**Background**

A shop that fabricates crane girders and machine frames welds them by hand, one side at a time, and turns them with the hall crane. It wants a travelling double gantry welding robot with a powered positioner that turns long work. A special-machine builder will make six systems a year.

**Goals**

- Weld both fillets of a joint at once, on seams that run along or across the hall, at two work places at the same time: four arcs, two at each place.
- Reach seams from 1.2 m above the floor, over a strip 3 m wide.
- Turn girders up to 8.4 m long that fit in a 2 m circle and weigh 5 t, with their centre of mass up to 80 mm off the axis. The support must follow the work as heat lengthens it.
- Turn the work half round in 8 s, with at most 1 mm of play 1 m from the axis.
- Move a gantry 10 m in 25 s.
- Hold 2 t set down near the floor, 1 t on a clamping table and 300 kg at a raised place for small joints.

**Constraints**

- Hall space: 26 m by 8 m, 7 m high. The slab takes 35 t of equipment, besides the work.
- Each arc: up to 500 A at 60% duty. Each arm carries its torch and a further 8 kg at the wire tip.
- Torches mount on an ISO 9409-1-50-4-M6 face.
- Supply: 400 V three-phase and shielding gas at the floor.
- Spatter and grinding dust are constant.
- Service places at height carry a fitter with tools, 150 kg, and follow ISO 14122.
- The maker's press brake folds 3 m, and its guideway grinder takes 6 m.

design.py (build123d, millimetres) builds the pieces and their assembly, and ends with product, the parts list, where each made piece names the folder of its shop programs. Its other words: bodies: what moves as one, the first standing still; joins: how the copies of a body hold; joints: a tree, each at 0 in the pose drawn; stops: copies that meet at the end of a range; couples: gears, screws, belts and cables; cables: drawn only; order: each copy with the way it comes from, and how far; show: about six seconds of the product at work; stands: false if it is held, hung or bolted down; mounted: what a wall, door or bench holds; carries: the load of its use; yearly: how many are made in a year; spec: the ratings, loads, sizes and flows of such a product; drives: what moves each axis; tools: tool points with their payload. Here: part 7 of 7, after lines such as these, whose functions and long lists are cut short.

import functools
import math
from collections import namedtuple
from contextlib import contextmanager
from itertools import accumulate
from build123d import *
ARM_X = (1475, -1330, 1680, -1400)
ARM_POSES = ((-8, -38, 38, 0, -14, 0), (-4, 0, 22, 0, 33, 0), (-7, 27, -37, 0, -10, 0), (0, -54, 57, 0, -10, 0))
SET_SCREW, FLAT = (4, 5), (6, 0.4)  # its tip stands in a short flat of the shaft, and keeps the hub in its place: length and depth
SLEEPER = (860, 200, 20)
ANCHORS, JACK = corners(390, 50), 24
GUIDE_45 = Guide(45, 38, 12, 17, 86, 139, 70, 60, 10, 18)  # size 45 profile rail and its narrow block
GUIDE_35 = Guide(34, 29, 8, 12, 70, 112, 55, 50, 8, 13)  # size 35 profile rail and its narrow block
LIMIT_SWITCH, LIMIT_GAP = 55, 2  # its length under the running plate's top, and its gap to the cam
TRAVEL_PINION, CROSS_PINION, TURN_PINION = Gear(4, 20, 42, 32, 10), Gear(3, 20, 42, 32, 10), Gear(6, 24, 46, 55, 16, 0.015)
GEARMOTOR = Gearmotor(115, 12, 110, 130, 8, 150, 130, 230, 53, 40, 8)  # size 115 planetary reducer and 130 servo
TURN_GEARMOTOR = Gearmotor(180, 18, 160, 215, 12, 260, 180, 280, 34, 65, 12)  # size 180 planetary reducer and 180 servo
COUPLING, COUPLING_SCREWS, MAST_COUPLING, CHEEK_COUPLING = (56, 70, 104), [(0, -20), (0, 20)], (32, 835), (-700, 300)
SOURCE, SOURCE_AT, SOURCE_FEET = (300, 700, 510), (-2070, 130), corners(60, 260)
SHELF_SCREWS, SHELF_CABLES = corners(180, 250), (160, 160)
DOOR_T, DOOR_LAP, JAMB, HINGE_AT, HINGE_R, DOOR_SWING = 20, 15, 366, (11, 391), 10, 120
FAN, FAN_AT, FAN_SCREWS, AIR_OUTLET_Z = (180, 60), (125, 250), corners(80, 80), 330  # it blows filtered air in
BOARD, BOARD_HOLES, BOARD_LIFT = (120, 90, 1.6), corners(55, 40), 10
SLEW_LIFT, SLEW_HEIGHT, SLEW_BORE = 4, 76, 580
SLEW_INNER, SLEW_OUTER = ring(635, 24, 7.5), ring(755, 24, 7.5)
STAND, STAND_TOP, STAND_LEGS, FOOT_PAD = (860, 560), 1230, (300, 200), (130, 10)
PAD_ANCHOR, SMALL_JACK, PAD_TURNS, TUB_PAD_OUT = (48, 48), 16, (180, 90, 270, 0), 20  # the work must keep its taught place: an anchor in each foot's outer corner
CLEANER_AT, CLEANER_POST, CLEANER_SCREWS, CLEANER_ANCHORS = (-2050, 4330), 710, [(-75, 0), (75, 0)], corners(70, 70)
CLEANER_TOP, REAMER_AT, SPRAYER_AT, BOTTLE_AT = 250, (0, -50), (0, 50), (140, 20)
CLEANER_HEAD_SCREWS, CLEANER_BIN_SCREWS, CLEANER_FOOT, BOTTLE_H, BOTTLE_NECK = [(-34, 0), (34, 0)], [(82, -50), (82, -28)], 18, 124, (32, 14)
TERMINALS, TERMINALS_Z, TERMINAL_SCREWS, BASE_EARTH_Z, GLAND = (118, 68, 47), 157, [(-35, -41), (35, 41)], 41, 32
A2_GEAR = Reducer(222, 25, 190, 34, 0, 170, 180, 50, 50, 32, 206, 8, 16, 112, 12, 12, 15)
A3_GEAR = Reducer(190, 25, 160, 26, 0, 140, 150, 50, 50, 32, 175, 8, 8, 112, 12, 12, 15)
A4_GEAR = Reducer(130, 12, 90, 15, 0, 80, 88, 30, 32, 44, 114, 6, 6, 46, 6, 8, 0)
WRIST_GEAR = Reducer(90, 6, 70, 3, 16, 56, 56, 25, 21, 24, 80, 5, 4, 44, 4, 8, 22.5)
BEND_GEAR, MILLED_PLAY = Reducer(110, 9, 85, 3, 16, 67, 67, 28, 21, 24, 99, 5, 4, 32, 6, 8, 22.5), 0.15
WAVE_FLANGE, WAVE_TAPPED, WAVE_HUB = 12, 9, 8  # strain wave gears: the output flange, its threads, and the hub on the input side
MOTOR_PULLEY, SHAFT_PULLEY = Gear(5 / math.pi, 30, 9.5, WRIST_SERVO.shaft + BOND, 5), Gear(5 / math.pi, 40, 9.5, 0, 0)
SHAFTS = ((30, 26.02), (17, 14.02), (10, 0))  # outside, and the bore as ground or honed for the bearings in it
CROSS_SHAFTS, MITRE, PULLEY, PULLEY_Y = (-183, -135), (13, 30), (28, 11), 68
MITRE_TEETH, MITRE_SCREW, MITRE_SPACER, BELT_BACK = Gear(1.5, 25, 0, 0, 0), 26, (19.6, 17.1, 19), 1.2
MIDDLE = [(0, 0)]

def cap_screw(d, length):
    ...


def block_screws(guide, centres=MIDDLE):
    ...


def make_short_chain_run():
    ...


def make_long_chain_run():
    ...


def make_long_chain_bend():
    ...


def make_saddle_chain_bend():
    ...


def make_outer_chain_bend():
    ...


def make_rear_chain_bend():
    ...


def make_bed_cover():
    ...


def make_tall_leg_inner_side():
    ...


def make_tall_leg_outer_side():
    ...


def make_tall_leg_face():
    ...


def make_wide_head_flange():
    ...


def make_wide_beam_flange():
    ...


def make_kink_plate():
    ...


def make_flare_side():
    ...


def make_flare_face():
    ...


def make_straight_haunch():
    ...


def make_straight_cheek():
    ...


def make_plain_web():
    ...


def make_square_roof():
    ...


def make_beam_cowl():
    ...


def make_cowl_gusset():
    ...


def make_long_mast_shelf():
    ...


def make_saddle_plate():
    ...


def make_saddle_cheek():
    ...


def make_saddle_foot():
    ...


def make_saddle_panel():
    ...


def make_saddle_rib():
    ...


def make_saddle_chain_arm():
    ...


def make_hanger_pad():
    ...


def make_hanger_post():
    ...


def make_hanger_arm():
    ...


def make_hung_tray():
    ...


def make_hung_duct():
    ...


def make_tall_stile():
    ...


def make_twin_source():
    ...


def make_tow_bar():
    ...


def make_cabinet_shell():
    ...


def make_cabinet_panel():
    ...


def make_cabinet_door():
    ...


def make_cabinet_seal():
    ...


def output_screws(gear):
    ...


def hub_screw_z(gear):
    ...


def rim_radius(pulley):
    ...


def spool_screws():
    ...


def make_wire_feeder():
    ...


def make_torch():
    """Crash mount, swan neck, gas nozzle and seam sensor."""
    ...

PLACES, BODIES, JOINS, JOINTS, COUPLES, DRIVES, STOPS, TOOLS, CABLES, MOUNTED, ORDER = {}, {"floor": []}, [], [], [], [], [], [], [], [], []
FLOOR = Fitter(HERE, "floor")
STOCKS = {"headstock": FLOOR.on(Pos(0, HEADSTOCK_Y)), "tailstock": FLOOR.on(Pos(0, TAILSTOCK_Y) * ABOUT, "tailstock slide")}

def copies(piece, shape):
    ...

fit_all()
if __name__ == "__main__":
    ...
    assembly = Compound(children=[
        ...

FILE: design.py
        *copies("Wire feeder", make_wire_feeder()),  # Wire feeder
        *copies("Torch", make_torch()),  # Torch
        *copies("Tall leg outer side", make_tall_leg_outer_side()),  # Tall leg outer side
        *copies("Tall leg face", make_tall_leg_face()),  # Tall leg face
        *copies("Tall leg inner side", make_tall_leg_inner_side()),  # Tall leg inner side
        *copies("Kink plate", make_kink_plate()),  # Kink plate
        *copies("Flare side", make_flare_side()),  # Flare side
        *copies("Flare face", make_flare_face()),  # Flare face
        *copies("Straight cheek", make_straight_cheek()),  # Straight cheek
        *copies("Straight haunch", make_straight_haunch()),  # Straight haunch
        *copies("Wide head flange", make_wide_head_flange()),  # Wide head flange
        *copies("Plain web", make_plain_web()),  # Plain web
        *copies("Square roof", make_square_roof()),  # Square roof
        *copies("Wide beam flange", make_wide_beam_flange()),  # Wide beam flange
        *copies("Cowl gusset", make_cowl_gusset()),  # Cowl gusset
        *copies("Beam cowl", make_beam_cowl()),  # Beam cowl
        *copies("Tall stile", make_tall_stile()),  # Tall stile
        *copies("Tow bar", make_tow_bar()),  # Tow bar
        *copies("Outer chain bend", make_outer_chain_bend()),  # Outer chain bend
        *copies("Cabinet shell", make_cabinet_shell()),  # Cabinet shell
        *copies("Cabinet door", make_cabinet_door()),  # Cabinet door
        *copies("Cabinet seal", make_cabinet_seal()),  # Cabinet seal
        *copies("Cabinet panel", make_cabinet_panel()),  # Cabinet panel
        *copies("Hung tray", make_hung_tray()),  # Hung tray
        *copies("Hanger arm", make_hanger_arm()),  # Hanger arm
        *copies("Hanger post", make_hanger_post()),  # Hanger post
        *copies("Hanger pad", make_hanger_pad()),  # Hanger pad
        *copies("Hung duct", make_hung_duct()),  # Hung duct
        *copies("Screw M12x20", cap_screw(12, 20)),  # Screw M12x20
        *copies("Saddle plate", make_saddle_plate()),  # Saddle plate
        *copies("Saddle cheek", make_saddle_cheek()),  # Saddle cheek
        *copies("Saddle foot", make_saddle_foot()),  # Saddle foot
        *copies("Saddle rib", make_saddle_rib()),  # Saddle rib
        *copies("Saddle panel", make_saddle_panel()),  # Saddle panel
        *copies("Saddle chain arm", make_saddle_chain_arm()),  # Saddle chain arm
        *copies("Short chain run", make_short_chain_run()),  # Short chain run
        *copies("Saddle chain bend", make_saddle_chain_bend()),  # Saddle chain bend
        *copies("Rear chain bend", make_rear_chain_bend()),  # Rear chain bend
        *copies("Twin source", make_twin_source()),  # Twin source
        *copies("Long chain run", make_long_chain_run()),  # Long chain run
        *copies("Long mast shelf", make_long_mast_shelf()),  # Long mast shelf
        *copies("Long chain bend", make_long_chain_bend()),  # Long chain bend
        *copies("Bed cover", make_bed_cover()),  # Bed cover
    ])


# Materials, finishes and bought parts

STEEL, SHEET, GEAR_STEEL, ALLOY, CAST_ALLOY = "mild steel S235", "steel DC01", "alloy steel 42CrMo4", "aluminium 6061-T6", "aluminium A356"
RED, WHITE, GREY, DARK, YELLOW, ORANGE = "#b0101e paint", "#e4ebee paint", "#b4c0c2 paint", "#23272a paint", "#e6b412 paint", "#f25a14 paint"
SLATE, BLUE, PINK, BLACK, BARE = "#5b84a8 paint", "#1496c8 paint", "#c81e46 paint", "black paint", "steel"
MADE = [
    (STEEL, GREY, "Girder, Travel rail pad, Travel rack pad, Bed cover, End stop, Limit cam, Chain tray, Tray foot, Tray bracket, Glide bar, Nut plate M6"),
    (STEEL, DARK, "Sleeper, Foot bracket, Foot pad, Stock foot, Stock skid, Track plate, Track stop, Cleaner foot, Cleaner plate, Cleaner post"),
    (STEEL, RED, "Running plate, Leg inner side, Leg outer side, Leg face, Tall leg inner side, Tall leg outer side, Tall leg face, Leg diaphragm, Foot flange, Head flange, Haunch cheek, Haunch plate, Head rib"),
    (STEEL, RED, "Kink plate, Flare side, Flare face, Straight cheek, Straight haunch, Wide head flange"),
    (STEEL, WHITE, "Plain web, Square roof, Wide beam flange, Cowl gusset, Beam cowl, Stock skirt, Tailstock base, Tailstock wrap, Tailstock back, Tailstock front"),
    (STEEL, WHITE, "Beam web, Beam roof, Beam floor, Beam diaphragm, Beam flange, Lifting sleeve, Beam gusset, End gusset, Cross rail pad, Cross rack pad, Cross stop"),
    (STEEL, WHITE, "Sled plate, Sled apron, Apron rib, Cable mast, Mast shelf, Long mast shelf, Mast gusset, Saddle plate, Saddle cheek, Saddle foot, Saddle panel, Saddle rib, Saddle chain arm"),
    (STEEL, WHITE, "Hanger pad, Hanger post, Hanger arm, Hung tray, Hung duct, Stock base, Stock wrap, Stock back, Stock front, Gear guard, Cleaner shelf, Cleaner gusset"),
    (STEEL, WHITE, "Bracket plate, Tow bar, Chain shelf, Bracket rail, Bracket strut, Bracket front, Bracket tie, Bracket post, Bracket upright, Shelf"),
    (STEEL, YELLOW, "Stile, Tall stile, Stile foot, Rung, Step plate, Hoop, Cage bar, Ladder stay, Stay plate, Stay gusset, Ladder tie, Ladder lug"),
    (STEEL, YELLOW, "Platform foot, Platform post, Platform gusset, Joist, End joist, Nogging, Deck, Guard post, Side rail, End rail, Gate rail, Baluster"),
    (STEEL, SLATE, "Cabinet floor, Backplane, Isolator bracket, Nut plate M5"),
    (SHEET, SLATE, "Tall cabinet shell, Tall cabinet panel, Cabinet shell, Cabinet panel, Cabinet roof, Cabinet hood, Cabinet sill, Cabinet lintel, Cabinet plinth"),
    (SHEET, "#d9925a paint", "Tall cabinet door, Cabinet door"),
    (STEEL, BLUE, "Table leg, Stand leg, Stand rail, Stand tie, Frame side, Frame end, Frame tie"),
    (STEEL, "#d2ccb8 paint", "Frame flange, Frame outrigger, Frame strut, Frame brace"),
    (STEEL, "#5a463c paint", "Table top, Table apron"),
    (STEEL, "#5a463c steel", "Stand top"),
    (STEEL, BARE, "Ring seat"),
    (STEEL, "blackened steel", "Drive plate, Pinion washer, Large pinion washer, Bearing keeper, Pressure ring, A2 stop, A3 stop"),
    ("structural steel S355", "blackened steel", "A1 stop"),
    (STEEL, "#a8a050 zinc steel", "Faceplate"),
    (STEEL, PINK, "Hose guide, Guide web"),
    (STEEL, BLACK, "Spool arm"),
    (GEAR_STEEL, BARE, "Travel pinion, Cross pinion, Turn pinion, A4 shaft, A5 shaft, Cross shaft, Idler shaft, Flange shaft, Mitre spacer, Trunnion, Tool flange"),
    ("bearing steel 100Cr6", BARE, "A6 shaft"),
    ("cast iron", BLACK, "Arm base"),
    ("cast iron", ORANGE, "Rotating column"),
    (CAST_ALLOY, ORANGE, "Link arm, Arm housing"),
    (ALLOY, ORANGE, "Belt case, Wrist fork, Fork lid, Swing body"),
    ("PA12", ORANGE, "Belt cover"),
    ("PA12", BLACK, "Hub cap"),
    ("PA12", "#2c3848 paint", "Motor hood"),
    ("PA12", GREY, "Connection box"),
]
PITCH = {3: 0.5, 4: 0.7, 5: 0.8, 6: 1, 8: 1.25, 10: 1.5, 12: 1.75, 16: 2, 20: 2.5, 24: 3}


def thread(d, z0, z1, spots=MIDDLE, male=False):
    return [{"male": male, "d": d, "pitch": PITCH.get(d, 1.5), "from": [x, y, z0], "to": [x, y, z1]} for x, y in spots]


def bought(name, *parts, material="steel"):
    """The parts of one bought unit: (piece, finish, grams) and its threads, if any."""
    return {piece: {"bought": name, "finish": finish, "material": material, "grams": grams, **({"threads": threads[0]} if threads else {})} for piece, finish, grams, *threads in parts}


def block_threads(guide):
    return thread(guide.block_screw, guide.height, guide.height - guide.block_depth, block_screws(guide))


def gearmotor(kind, name, unit, gear, grams):
    end = unit.shoulder + gear.width - 1
    return bought(name, (f"{kind} reducer", "aluminium", grams[0]), (f"{kind} servo", BLACK, grams[1]), (f"{kind} output", BARE, grams[2], thread(10, end, end - 24)))


def output_threads(gear, depth=22):
    return thread(gear.out_screw, gear.length, gear.length - depth, output_screws(gear))


def set_thread(bore, outside, z):
    return [{"male": False, "d": SET_SCREW[0], "pitch": PITCH[SET_SCREW[0]], "from": [0, outside / 2, z], "to": [0, bore / 2, z]}]


def pulley_thread(k):
    return set_thread(SHAFTS[k][0], 2 * rim_radius(SHAFT_PULLEY), SHAFT_PULLEY.width / 2)


PIECES = {
    **{name: {"folder": name.lower().replace(" ", "_"), "material": material, "finish": finish} for material, finish, names in MADE for name in names.split(", ")},
    **{name: {"bought": name.replace("Screw", "ISO4762").replace("Bolt", "ISO4017"), "finish": "blackened steel"} for name in PLACES if name.startswith(("Screw", "Bolt"))},
    **{f"Bearing {size} {part}": {"bought": f"BEARING {size}"} for size in ("6800", "6803", "6204") for part in ("inner", "outer")},
    "Dowel": {"bought": "ISO2338 20x50"},
    "Head washer": {"bought": "ISO7089 M24"},
    "Arm dowel": {"bought": "ISO2338 8x30"},
    "Case dowel": {"bought": "ISO2338 6x16"},
    "Set screw": {"bought": "ISO4026 M4x5", "finish": "blackened steel"},
    **bought("hardened diamond locating pin 8 m6 x 30", ("Arm diamond pin", BARE, 10)),
    **bought("hardened diamond locating pin 6 m6 x 16", ("Case diamond pin", BARE, 3)),
    **bought("tacked T-joint test piece, ISO 15614-1", ("Test joint", "blackened steel", 10000)),
    **bought("sealed needle bearing HK1014-2RS 10x14x14", ("Needle bearing", BARE, 5)),
    **bought("ball bearing 6806-2RS 30x42x7", ("Bearing 6806 inner", BARE, 10), ("Bearing 6806 outer", BARE, 16)),
    **bought("ball bearing 6808-2RS 40x52x7", ("Bearing 6808 inner", BARE, 12), ("Bearing 6808 outer", BARE, 21)),
    **bought("double row angular contact ball bearing 3200-2RS 10x30x14", ("Bearing 3200 inner", BARE, 15), ("Bearing 3200 outer", BARE, 35)),
    **bought("levelling anchor, hollow screw M16 on a bonded stud M10", ("Small anchor", "zinc steel", 65, thread(SMALL_JACK, FOOT_PAD[1], 0, male=True))),
    **bought("levelling anchor, hollow jack M24 on a bonded stud M16", ("Anchor", "zinc steel", 270, thread(JACK, SLEEPER[2], 0, male=True))),
    **bought("linear guide size 45, rail and blocks", ("Travel rail", BARE, 233000), ("Travel block", BARE, 2730, block_threads(GUIDE_45))),
    **bought("linear guide size 45, rail, blocks and hand-lever rail brake", ("Track rail", BARE, 21800), ("Track block", BARE, 2730, block_threads(GUIDE_45)), ("Track clamp", "nickel", 3000, block_threads(GUIDE_45))),
    **bought("linear guide size 35, rail and blocks", ("Cross rail", "blackened steel", 28200), ("Cross block", BARE, 1450, block_threads(GUIDE_35))),
    **bought("hardened gear rack module 4, 39 x 39", ("Travel rack", "blackened steel", 240000)),
    **bought("hardened gear rack module 3, 29 x 29", ("Cross rack", "blackened steel", 26400)),
    **bought("polyurethane buffer 40 x 40 with M10 stud", ("Buffer", "#b4c832 plastic", 80, thread(10, 0, -15, male=True))),
    **bought("cellular polyurethane crane buffer 80 x 80, 700 J, 31 kN, with M12 stud", ("Travel buffer", "#b4c832 plastic", 400, thread(12, 0, -18, male=True))),
    **bought("laser distance sensor M12 24 V with switching output", ("Distance switch", "nickel", 25, thread(12, 0, -30, male=True))),
    **bought("inductive limit switch M12 24 V, range 4 mm", ("Limit switch", "nickel", 30, thread(12, 0, -LIMIT_SWITCH, male=True))),
    **bought("ultrasonic limit sensor M12 24 V, set to 120 mm", ("Range switch", "nickel", 25, thread(12, 0, -35, male=True))),
    **gearmotor("Travel", "servo gearmotor 400 V 2 kW, brake, absolute encoder, thermistor, planetary reducer 25:1", GEARMOTOR, TRAVEL_PINION, (7500, 11000, 1500)),
    **gearmotor("Cross", "servo gearmotor 400 V 1.5 kW, brake, absolute encoder, thermistor, planetary reducer 20:1", GEARMOTOR, CROSS_PINION, (7500, 9500, 1500)),
    **gearmotor("Turn", "servo gearmotor 400 V 4 kW, brake, absolute encoder, thermistor, planetary reducer 80:1", TURN_GEARMOTOR, TURN_PINION, (29000, 24000, 4000)),
    **bought("cable chain 180 x 65", ("Cross chain run", "black plastic", 6500), ("Short chain run", "black plastic", 1700), ("Long chain run", "black plastic", 7500),
             ("Cross chain bend", "black plastic", 2300), ("Long chain bend", "black plastic", 6300), ("Saddle chain bend", "black plastic", 6300), material="PA6-GF30"),
    **bought("gliding cable chain 220 x 80", ("Floor chain run", "black plastic", 28500), ("Floor chain bend", "black plastic", 6500), ("Outer chain run", "black plastic", 25000),
             ("Outer chain bend", "black plastic", 10000), ("Rear chain run", "black plastic", 8500), ("Rear chain bend", "black plastic", 26500), material="PA6-GF30"),
    **bought("mains supply terminal box 400 V 125 A with earthed foot, gas couplings and fieldbus socket", ("Feed box", GREY, 2500)),
    **bought("edge grommet 370 x 150", ("Chain slot guard", "black rubber", 50), material="rubber"),
    **bought("edge grommet 560 x 220", ("Source slot guard", "black rubber", 75), material="rubber"),
    **bought("edge grommet 160 x 100", ("Deck slot guard", "black rubber", 20), material="rubber"),
    **bought("insulated hose package coupling 600 A, with gas, water and feeder sockets", ("Hose coupling", "black plastic", 900, thread(6, 0, 14, COUPLING_SCREWS)), material="PA6-GF30"),
    **bought("membrane cable grommet 160 x 160 with strain relief", ("Cable entry", "black rubber", 180), material="rubber"),
    **bought("grommet 22 x 10", ("Lead grommet", "black rubber", 5), material="rubber"),
    **bought("earth weld stud M8 with nut and toothed lock washer", ("Earth stud", BARE, 30)),

    **bought("terminal weld stud M16 with nut and lock washer", ("Return stud", BARE, 90)),
    **bought("welding source 400 V 500 A with cooler", ("Welding source", "#aaa9a2 paint", 45000, thread(8, 0, 16, SOURCE_FEET))),
    **bought("floor-type welding source 400 V 500 A with cooler", ("Twin source", DARK, 140000, thread(8, 0, 16, SHELF_SCREWS))),
    **bought("six-axis servo drive 400 V 3 x 40 A and 3 x 20 A peak, safe torque off", ("Arm drive", DARK, 18000)),
    **bought("gantry servo drive 400 V 4 x 20 A peak with filter, braking resistor and safe torque off", ("Gantry drive", DARK, 12000)),
    **bought("robot controller 24 V with safety board and fieldbus I/O", ("Controller", GREY, 7000)),
    **bought("power supply 400 V to 24 V 40 A with fused outputs", ("Power supply", "aluminium", 1500)),
    **bought("circuit breakers 400 V, 100 A main and 6 A control, with earth terminal", ("Main breaker", GREY, 1300)),
    **bought("two safety contactors in series, 400 V 100 A, 24 V coils, mirror contacts", ("Contactor", GREY, 2400)),
    **bought("fuse block 400 V, three branches of 20 A and two of 35 A", ("Branch fuses", GREY, 1500)),
    **bought("air filter mat G4 540 x 200 in a frame of magnet strip", ("Outlet filter", "grey plastic", 250), material="felt"),
    **bought("air filter mat G4 364 x 36 in a frame of magnet strip", ("Vent filter", "grey plastic", 40), material="felt"),
    **bought("filter fan IP54 24 V 20 W 250 m3/h with finger guard", ("Cabinet fan", "black plastic", 800, thread(5, 0, 10, FAN_SCREWS)), material="PA6"),
    **bought("isolator switch 400 V 125 A, base mounted, with shrouded terminals and door shaft", ("Isolator block", "grey plastic", 600), material="PA6"),
    **bought("door-interlocking rotary handle with detent brake and padlock eye", ("Isolator", "black plastic", 80, thread(22, 0, -16, male=True)), ("Isolator knob", "black plastic", 50),
             ("Isolator nut", "black plastic", 2, thread(22, 0, 6)), material="PA6"),
    **bought("teach pendant 24 V with two-channel emergency stop button, on its holder", ("Teach pendant", "#39424f plastic", 1100), ("Pendant holder", SLATE, 900)),
    **bought("weld-on lift-off hinge 86 mm with 120 degree stop, pin half", ("Hinge pin", DARK, 130)),
    **bought("weld-on lift-off hinge 86 mm with 120 degree stop, socket half", ("Hinge eye", DARK, 90)),
    **bought("cam lock 22 mm with key-locking L handle and detent brake", ("Lock barrel", BLACK, 55, thread(22, 0, -14, male=True)), ("Lock nut", BARE, 10, thread(22, 0, 5)),
             ("Lock handle", BLACK, 130, thread(8, -DOOR_T - 2, -DOOR_T - 12, male=True)), ("Lock cam", BARE, 170, thread(8, 0, -10))),
    **bought("self-adhesive soft foam seal 10 x 25, 4 kPa, 4.2 m", ("Tall cabinet seal", "black rubber", 60), material="foam"),
    **bought("self-adhesive soft foam seal 10 x 25, 4 kPa, 3 m", ("Cabinet seal", "black rubber", 45), material="foam"),
    **bought("brass spacer M3 x 10, male and female", ("Board spacer", "brass", 2, thread(3, 0, -6, male=True) + thread(3, BOARD_LIFT, 3)), material="brass"),
    **bought("ball slewing bearing with ground outer gear, module 6, 138 teeth", ("Slewing inner ring", BARE, 55000), ("Slewing gear ring", BARE, 82000, thread(16, SLEW_HEIGHT, SLEW_HEIGHT - 35, SLEW_OUTER))),
    **bought("sprung copper-graphite earth brush 1000 A in an insulated holder", ("Earth brush", "copper", 5500), material="copper"),
    **bought("torch cleaning station 24 V with reamer, sprayer and wire cutter", ("Torch cleaner", "#1e32a0 paint", 9500, thread(8, 0, 16, CLEANER_SCREWS)
             + thread(6, CLEANER_TOP, CLEANER_TOP - 12, CLEANER_HEAD_SCREWS) + thread(6, CLEANER_FOOT, CLEANER_FOOT - 12, CLEANER_BIN_SCREWS)
             + thread(BOTTLE_NECK[0], CLEANER_TOP - BOTTLE_NECK[1], CLEANER_TOP, [BOTTLE_AT])),
             ("Cleaner head", "aluminium", 1900), ("Cleaner bottle", "white plastic", 300, thread(BOTTLE_NECK[0], BOTTLE_H - BOTTLE_NECK[1], BOTTLE_H, male=True)), ("Cleaner bin", BLACK, 300)),
    **bought("hollow cycloidal reducer size 100, 121:1, grease-filled, with main bearings, input and output seals", ("A1 case", BLACK, 8000), ("A1 carrier", BLACK, 12500), ("A1 input gear", BARE, 280)),
    **bought("cycloidal reducer size 125, 121:1, grease-filled, with main bearings, input and output seals", ("A2 case", ORANGE, 4500), ("A2 carrier", ORANGE, 8000, output_threads(A2_GEAR)), ("A2 input gear", BARE, 700)),
    **bought("cycloidal reducer size 40, 121:1, grease-filled, with main bearings, input and output seals", ("A3 case", ORANGE, 3200), ("A3 carrier", ORANGE, 5500, output_threads(A3_GEAR)), ("A3 input gear", BARE, 700)),
    **bought("hollow high-torque strain wave reducer size 25, 50:1, with input and output bearings", ("A4 case", DARK, 800),
             ("A4 flexspline", BARE, 1000, output_threads(A4_GEAR, WAVE_TAPPED)), ("A4 wave generator", BARE, 280, set_thread(SHAFTS[0][0], A4_GEAR.hub, hub_screw_z(A4_GEAR)))),
    **bought("high-torque strain wave reducer size 25, 80:1, with input shaft, input and output bearings", ("A5 case", DARK, 600),
             ("A5 flexspline", BARE, 680, output_threads(BEND_GEAR, WAVE_TAPPED)), ("A5 wave generator", BARE, 65)),
    **bought("high-torque strain wave reducer size 20, 50:1, with input and output bearings", ("A6 case", DARK, 380),
             ("A6 flexspline", BARE, 420, output_threads(WRIST_GEAR, WAVE_TAPPED)), ("A6 wave generator", BARE, 65, set_thread(SHAFTS[2][0], WRIST_GEAR.hub, hub_screw_z(WRIST_GEAR)))),
    **bought("servo motor 400 V 3 kW 11 N m with brake and one-cable multi-turn absolute encoder, which also reads the thermistor", ("Main stator", BLACK, 7000), ("Main rotor", BARE, 2300)),
    **bought("servo motor 400 V 1.3 kW 4 N m with brake and one-cable multi-turn absolute encoder, which also reads the thermistor", ("Elbow stator", "#2c3848 paint", 4600), ("Elbow rotor", BARE, 1500)),
    **bought("servo motor 400 V 0.7 kW 1.3 N m 8000 rpm with brake and one-cable multi-turn absolute encoder, which also reads the thermistor", ("Wrist stator", "#2c3848 paint", 2000), ("Wrist rotor", BARE, 600)),
    **bought("hardened mitre gear, module 1.5, 25 teeth, bore 10 H7 with key, tapped hub", ("Mitre gear", BARE, 80, set_thread(SHAFTS[2][0], 26, MITRE_SCREW))),
    **bought("hardened mitre gear, module 1.5, 25 teeth, bore 17 H7 with key, tapped hub", ("Hollow mitre gear", BARE, 60, set_thread(SHAFTS[1][0], 26, MITRE_SCREW))),
    **bought("belt tensioner, 16 mm ball-bearing roller on an arm", ("Tension arm", BARE, 15), ("Tension roller", BARE, 13)),
    **bought("terminal strip 400 V: 9 ways of 41 A, 10 double-deck ways of 24 A and 20 of 16 A", ("Terminal block", "grey plastic", 320), material="PA6"),
    **bought("stop pin, steel core in a polyurethane sleeve 24 x 28, with M12 stud", ("Stop pin", "black plastic", 60, thread(12, 0, -18, male=True))),
    **bought("blanking grommet 36 mm", ("Window plug", "#f25a14 plastic", 6), material="rubber"),
    **bought("earthing screw M5 x 10 with toothed lock washer and ring lug", ("Earth screw", "zinc steel", 4, thread(5, 0, -8, male=True))),
    **bought("cable gland M32 x 1.5", ("Cable gland", "grey plastic", 30, thread(GLAND, 0, -11, male=True)), material="PA6"),
    **bought("cable gland M32 x 1.5 with 12 mm insert", ("Data gland", "grey plastic", 35, thread(GLAND, 0, -11, male=True)), material="PA6"),
    **bought("lock nut M32 x 1.5", ("Gland nut", "grey plastic", 4, thread(GLAND, 0, 6)), material="PA6"),
    **bought("split clamping grommet 48 x 42", ("Harness grommet", "black rubber", 10), material="rubber"),
    **bought("push-in harness clip 32 mm with barbed 7 mm stem", ("Harness clip", "black plastic", 4), material="PA6"),
    **bought("ribbed blanking plug 7 mm", ("Hole plug", "#f25a14 plastic", 0.3), material="rubber"),
    **bought("toothed pulley HTD 5M, 30 teeth, one flange, bore 14 with keyway", ("Motor pulley", BARE, 120)),
    **bought("toothed pulley HTD 5M, 40 teeth, one flange, bore 30 H7 with key, tapped", ("A4 pulley", BARE, 180, pulley_thread(0))),
    **bought("toothed pulley HTD 5M, 40 teeth, one flange, bore 17 H7 with key, tapped", ("A5 pulley", BARE, 220, pulley_thread(1))),
    **bought("toothed pulley HTD 5M, 40 teeth, one flange, bore 10 H7 with key, tapped", ("A6 pulley", BARE, 235, pulley_thread(2))),
    **bought("toothed belt HTD 300-5M-9", ("Motor belt", "black rubber", 10), material="rubber"),
    **bought("toothed pulley HTD 3M, 30 teeth, one flange, bore 10 H7 with key, tapped", ("Pulley", "aluminium", 15, set_thread(SHAFTS[2][0], PULLEY[0], PULLEY[1] / 2)), material="aluminium"),
    **bought("toothed belt HTD 456-3M-9", ("A5 belt", "black rubber", 10), material="rubber"),
    **bought("toothed belt HTD 360-3M-9", ("A6 belt", "black rubber", 8), material="rubber"),
    **bought("enclosed spool holder with a 300 mm spool of welding wire", ("Spool holder", "#39424f plastic", 17000, thread(8, 0, 16, spool_screws()))),
    **bought("robot wire feeder 42 V, four rolls, with gas valve", ("Wire feeder", "#202424 plastic", 6500)),
    **bought("water-cooled robot torch 550 A with crash mount and seam sensor", ("Torch", DARK, 1800)),
    "Brake board": {"folder": "brake_board", "material": "FR4", "finish": "green plastic"},
}
PIECES["Test joint"]["prop"] = True


def arm_at(k, *angles, x=None):
    return {**{f"arm {k} A{i}": round(a - drawn, 1) for i, (a, drawn) in enumerate(zip(angles, ARM_POSES[k - 1]), 1)}, **({} if x is None else {f"cross {k}": x - ARM_X[k - 1]})}


NEAR_1, SEAM_1 = (0.1, -8.4, -25.6, -3.8, 3.6, 3.4), (5.3, 23.7, -80.9, -33.2, 27.7, 0.4)
NEAR_2, SEAM_2 = (14.4, -62.1, -18.2, -9.9, -25, -4), (10.7, -44.2, -53.3, -10, -8.3, -4)
NEAR_3, DIP_3 = (22.7, -11.8, 19.6, -0.4, -75.8, 1), (22.7, -10.5, 8.8, -0.4, -66.3, 1)
TUCKED_3, TUCKED_4, NEAR_4 = (0, -15, 25, 30, -40, 45), (-10, -50, 45, 30, 20, -45), (15, -10, 10, -35, -45, 60)
SEAM_START, SEAM, CLEANING_X = (770, 900), 400, 1300
SHOW = [
    {"move": {"travel 1": 2480, "travel 2": 1200, "travel 3": 2000, **arm_at(1, *NEAR_1, x=SEAM_START[0]), **arm_at(2, *NEAR_2, x=SEAM_START[1]),
              **arm_at(3, *TUCKED_3), **arm_at(4, *TUCKED_4), "headstock": 180}, "seconds": 2.8},
    {"move": {**arm_at(1, *SEAM_1), **arm_at(2, *SEAM_2), **arm_at(3, *NEAR_3, x=CLEANING_X)}, "seconds": 0.8},
    {"move": {**arm_at(1, x=SEAM_START[0] - SEAM), **arm_at(2, x=SEAM_START[1] - SEAM), **arm_at(3, *DIP_3), **arm_at(4, *NEAR_4, x=-700), "headstock": 360}, "seconds": 2.2, "steady": True},
    {"move": {**arm_at(1, *NEAR_1), **arm_at(2, *NEAR_2), **arm_at(3, *NEAR_3)}, "seconds": 0.5},
]

product = {
    "name": "Double gantry welding robot",
    "yearly": 6,
    "pieces": PIECES,
    "bodies": BODIES,
    "joins": JOINS,  # glue is retaining compound on shafts, and the adhesive of seals and grommets
    "joints": JOINTS,
    "stops": STOPS,
    "couples": COUPLES,
    "drives": DRIVES,
    "tools": TOOLS,
    # The site brings 400 V with earth, shielding gas and the fence's interlock to each feed box
    # 400 V 100 A, 29 mm cable of 4 x 25: feed box, floor chain, isolator, main breaker, two contactors, branch fuses; then 20 A to each drive and 35 A to each welding source.
    # 24 V 40 A: the power supply, on the 6 A breaker ahead of the contactors; to controller, contactor coils, fan, switches, pendant and brake boards.
    # Earth: the main breaker's terminal, the backplane's stud, and from there door and leg; each arm's base has its own screw, and each motor a core of its cable.
    # Travel, cross and headstock motors: gantry drive, 20 A peak each; one 14 or 16 mm hybrid cable (4 x 2.5, brake pair, encoder pair) each.
    # A1 to A3 (40 A peak) and A4 to A6 (20 A peak): arm drive; a 25 mm motor cable and a 12 mm data cable to the terminal strip (18 phases, 6 earths, 12 brake and 12 encoder cores).
    # From there one hybrid lead to each motor: 13 mm with 4 x 2.5 to A1 to A3, on the 41 A ways, and 11 mm with 4 x 1 to A4 to A6; each has a brake pair and an encoder pair.
    # Brakes, 1 A each at most: the cabinet has a brake board for each drive, with a circuit for each brake and an 8 A fuse; the circuits loop through the drive's plugs.
    # A brake opens only while its transistor is on (controller) and the board's force-guided relay is closed (safety board), which reads back the relay's second contact.
    # Limit and distance switches, torch cleaners and welding sources: controller, 5 and 8 mm leads. A 10 mm safe fieldbus joins the portals through their feed boxes.
    # The pendant's stop button has two channels to the controller's safety board, which drops both contactors, the arc, the torque of all drives and the brake relays.
    # Welding, 500 A at 60% duty: a 23 mm lead of 120 square mm, gas, water and 42 V 5 A run to the carriage, the 48 mm hose package on to the feeder, the 34 mm one to torch and seam sensor.
    # Every source has two 18 mm returns of 95 square mm from the terminal plate of the headstock's brush. Two 30 mm leads of 185 square mm join the stand to that plate,
    # and two the tailstock's brush. Stand and brushes each bear two arcs at a time.
    "cables": CABLES,
    "order": ORDER,  # bed sections, trays and stocks are welded and painted in the shop, before they are set down here
    "show": SHOW,
    "stands": False,
    "mounted": MOUNTED,  # each has its floor anchors
    # A fitter with tools on each deck, 5 t of work between the faceplates, 1 t on the table, 300 kg on the stand and 2 t set down on the floor frame
    "carries": [*({"on": [f"Deck-{n}"], "newtons": 1500} for n in (1, 2, 3)), {"on": ["Faceplate-1", "Faceplate-2"], "newtons": 50000}, {"on": ["Table top-1"], "newtons": 10000},
                {"on": ["Stand top-1"], "newtons": 3000}, {"on": [f"Frame flange-{n}" for n in (1, 2, 3)], "newtons": 20000}],
    "spec": {"grams": 29000000, "volts": 400},  # an estimate: 23 t for two portals, beds and positioner, and 6 t for the third portal
}
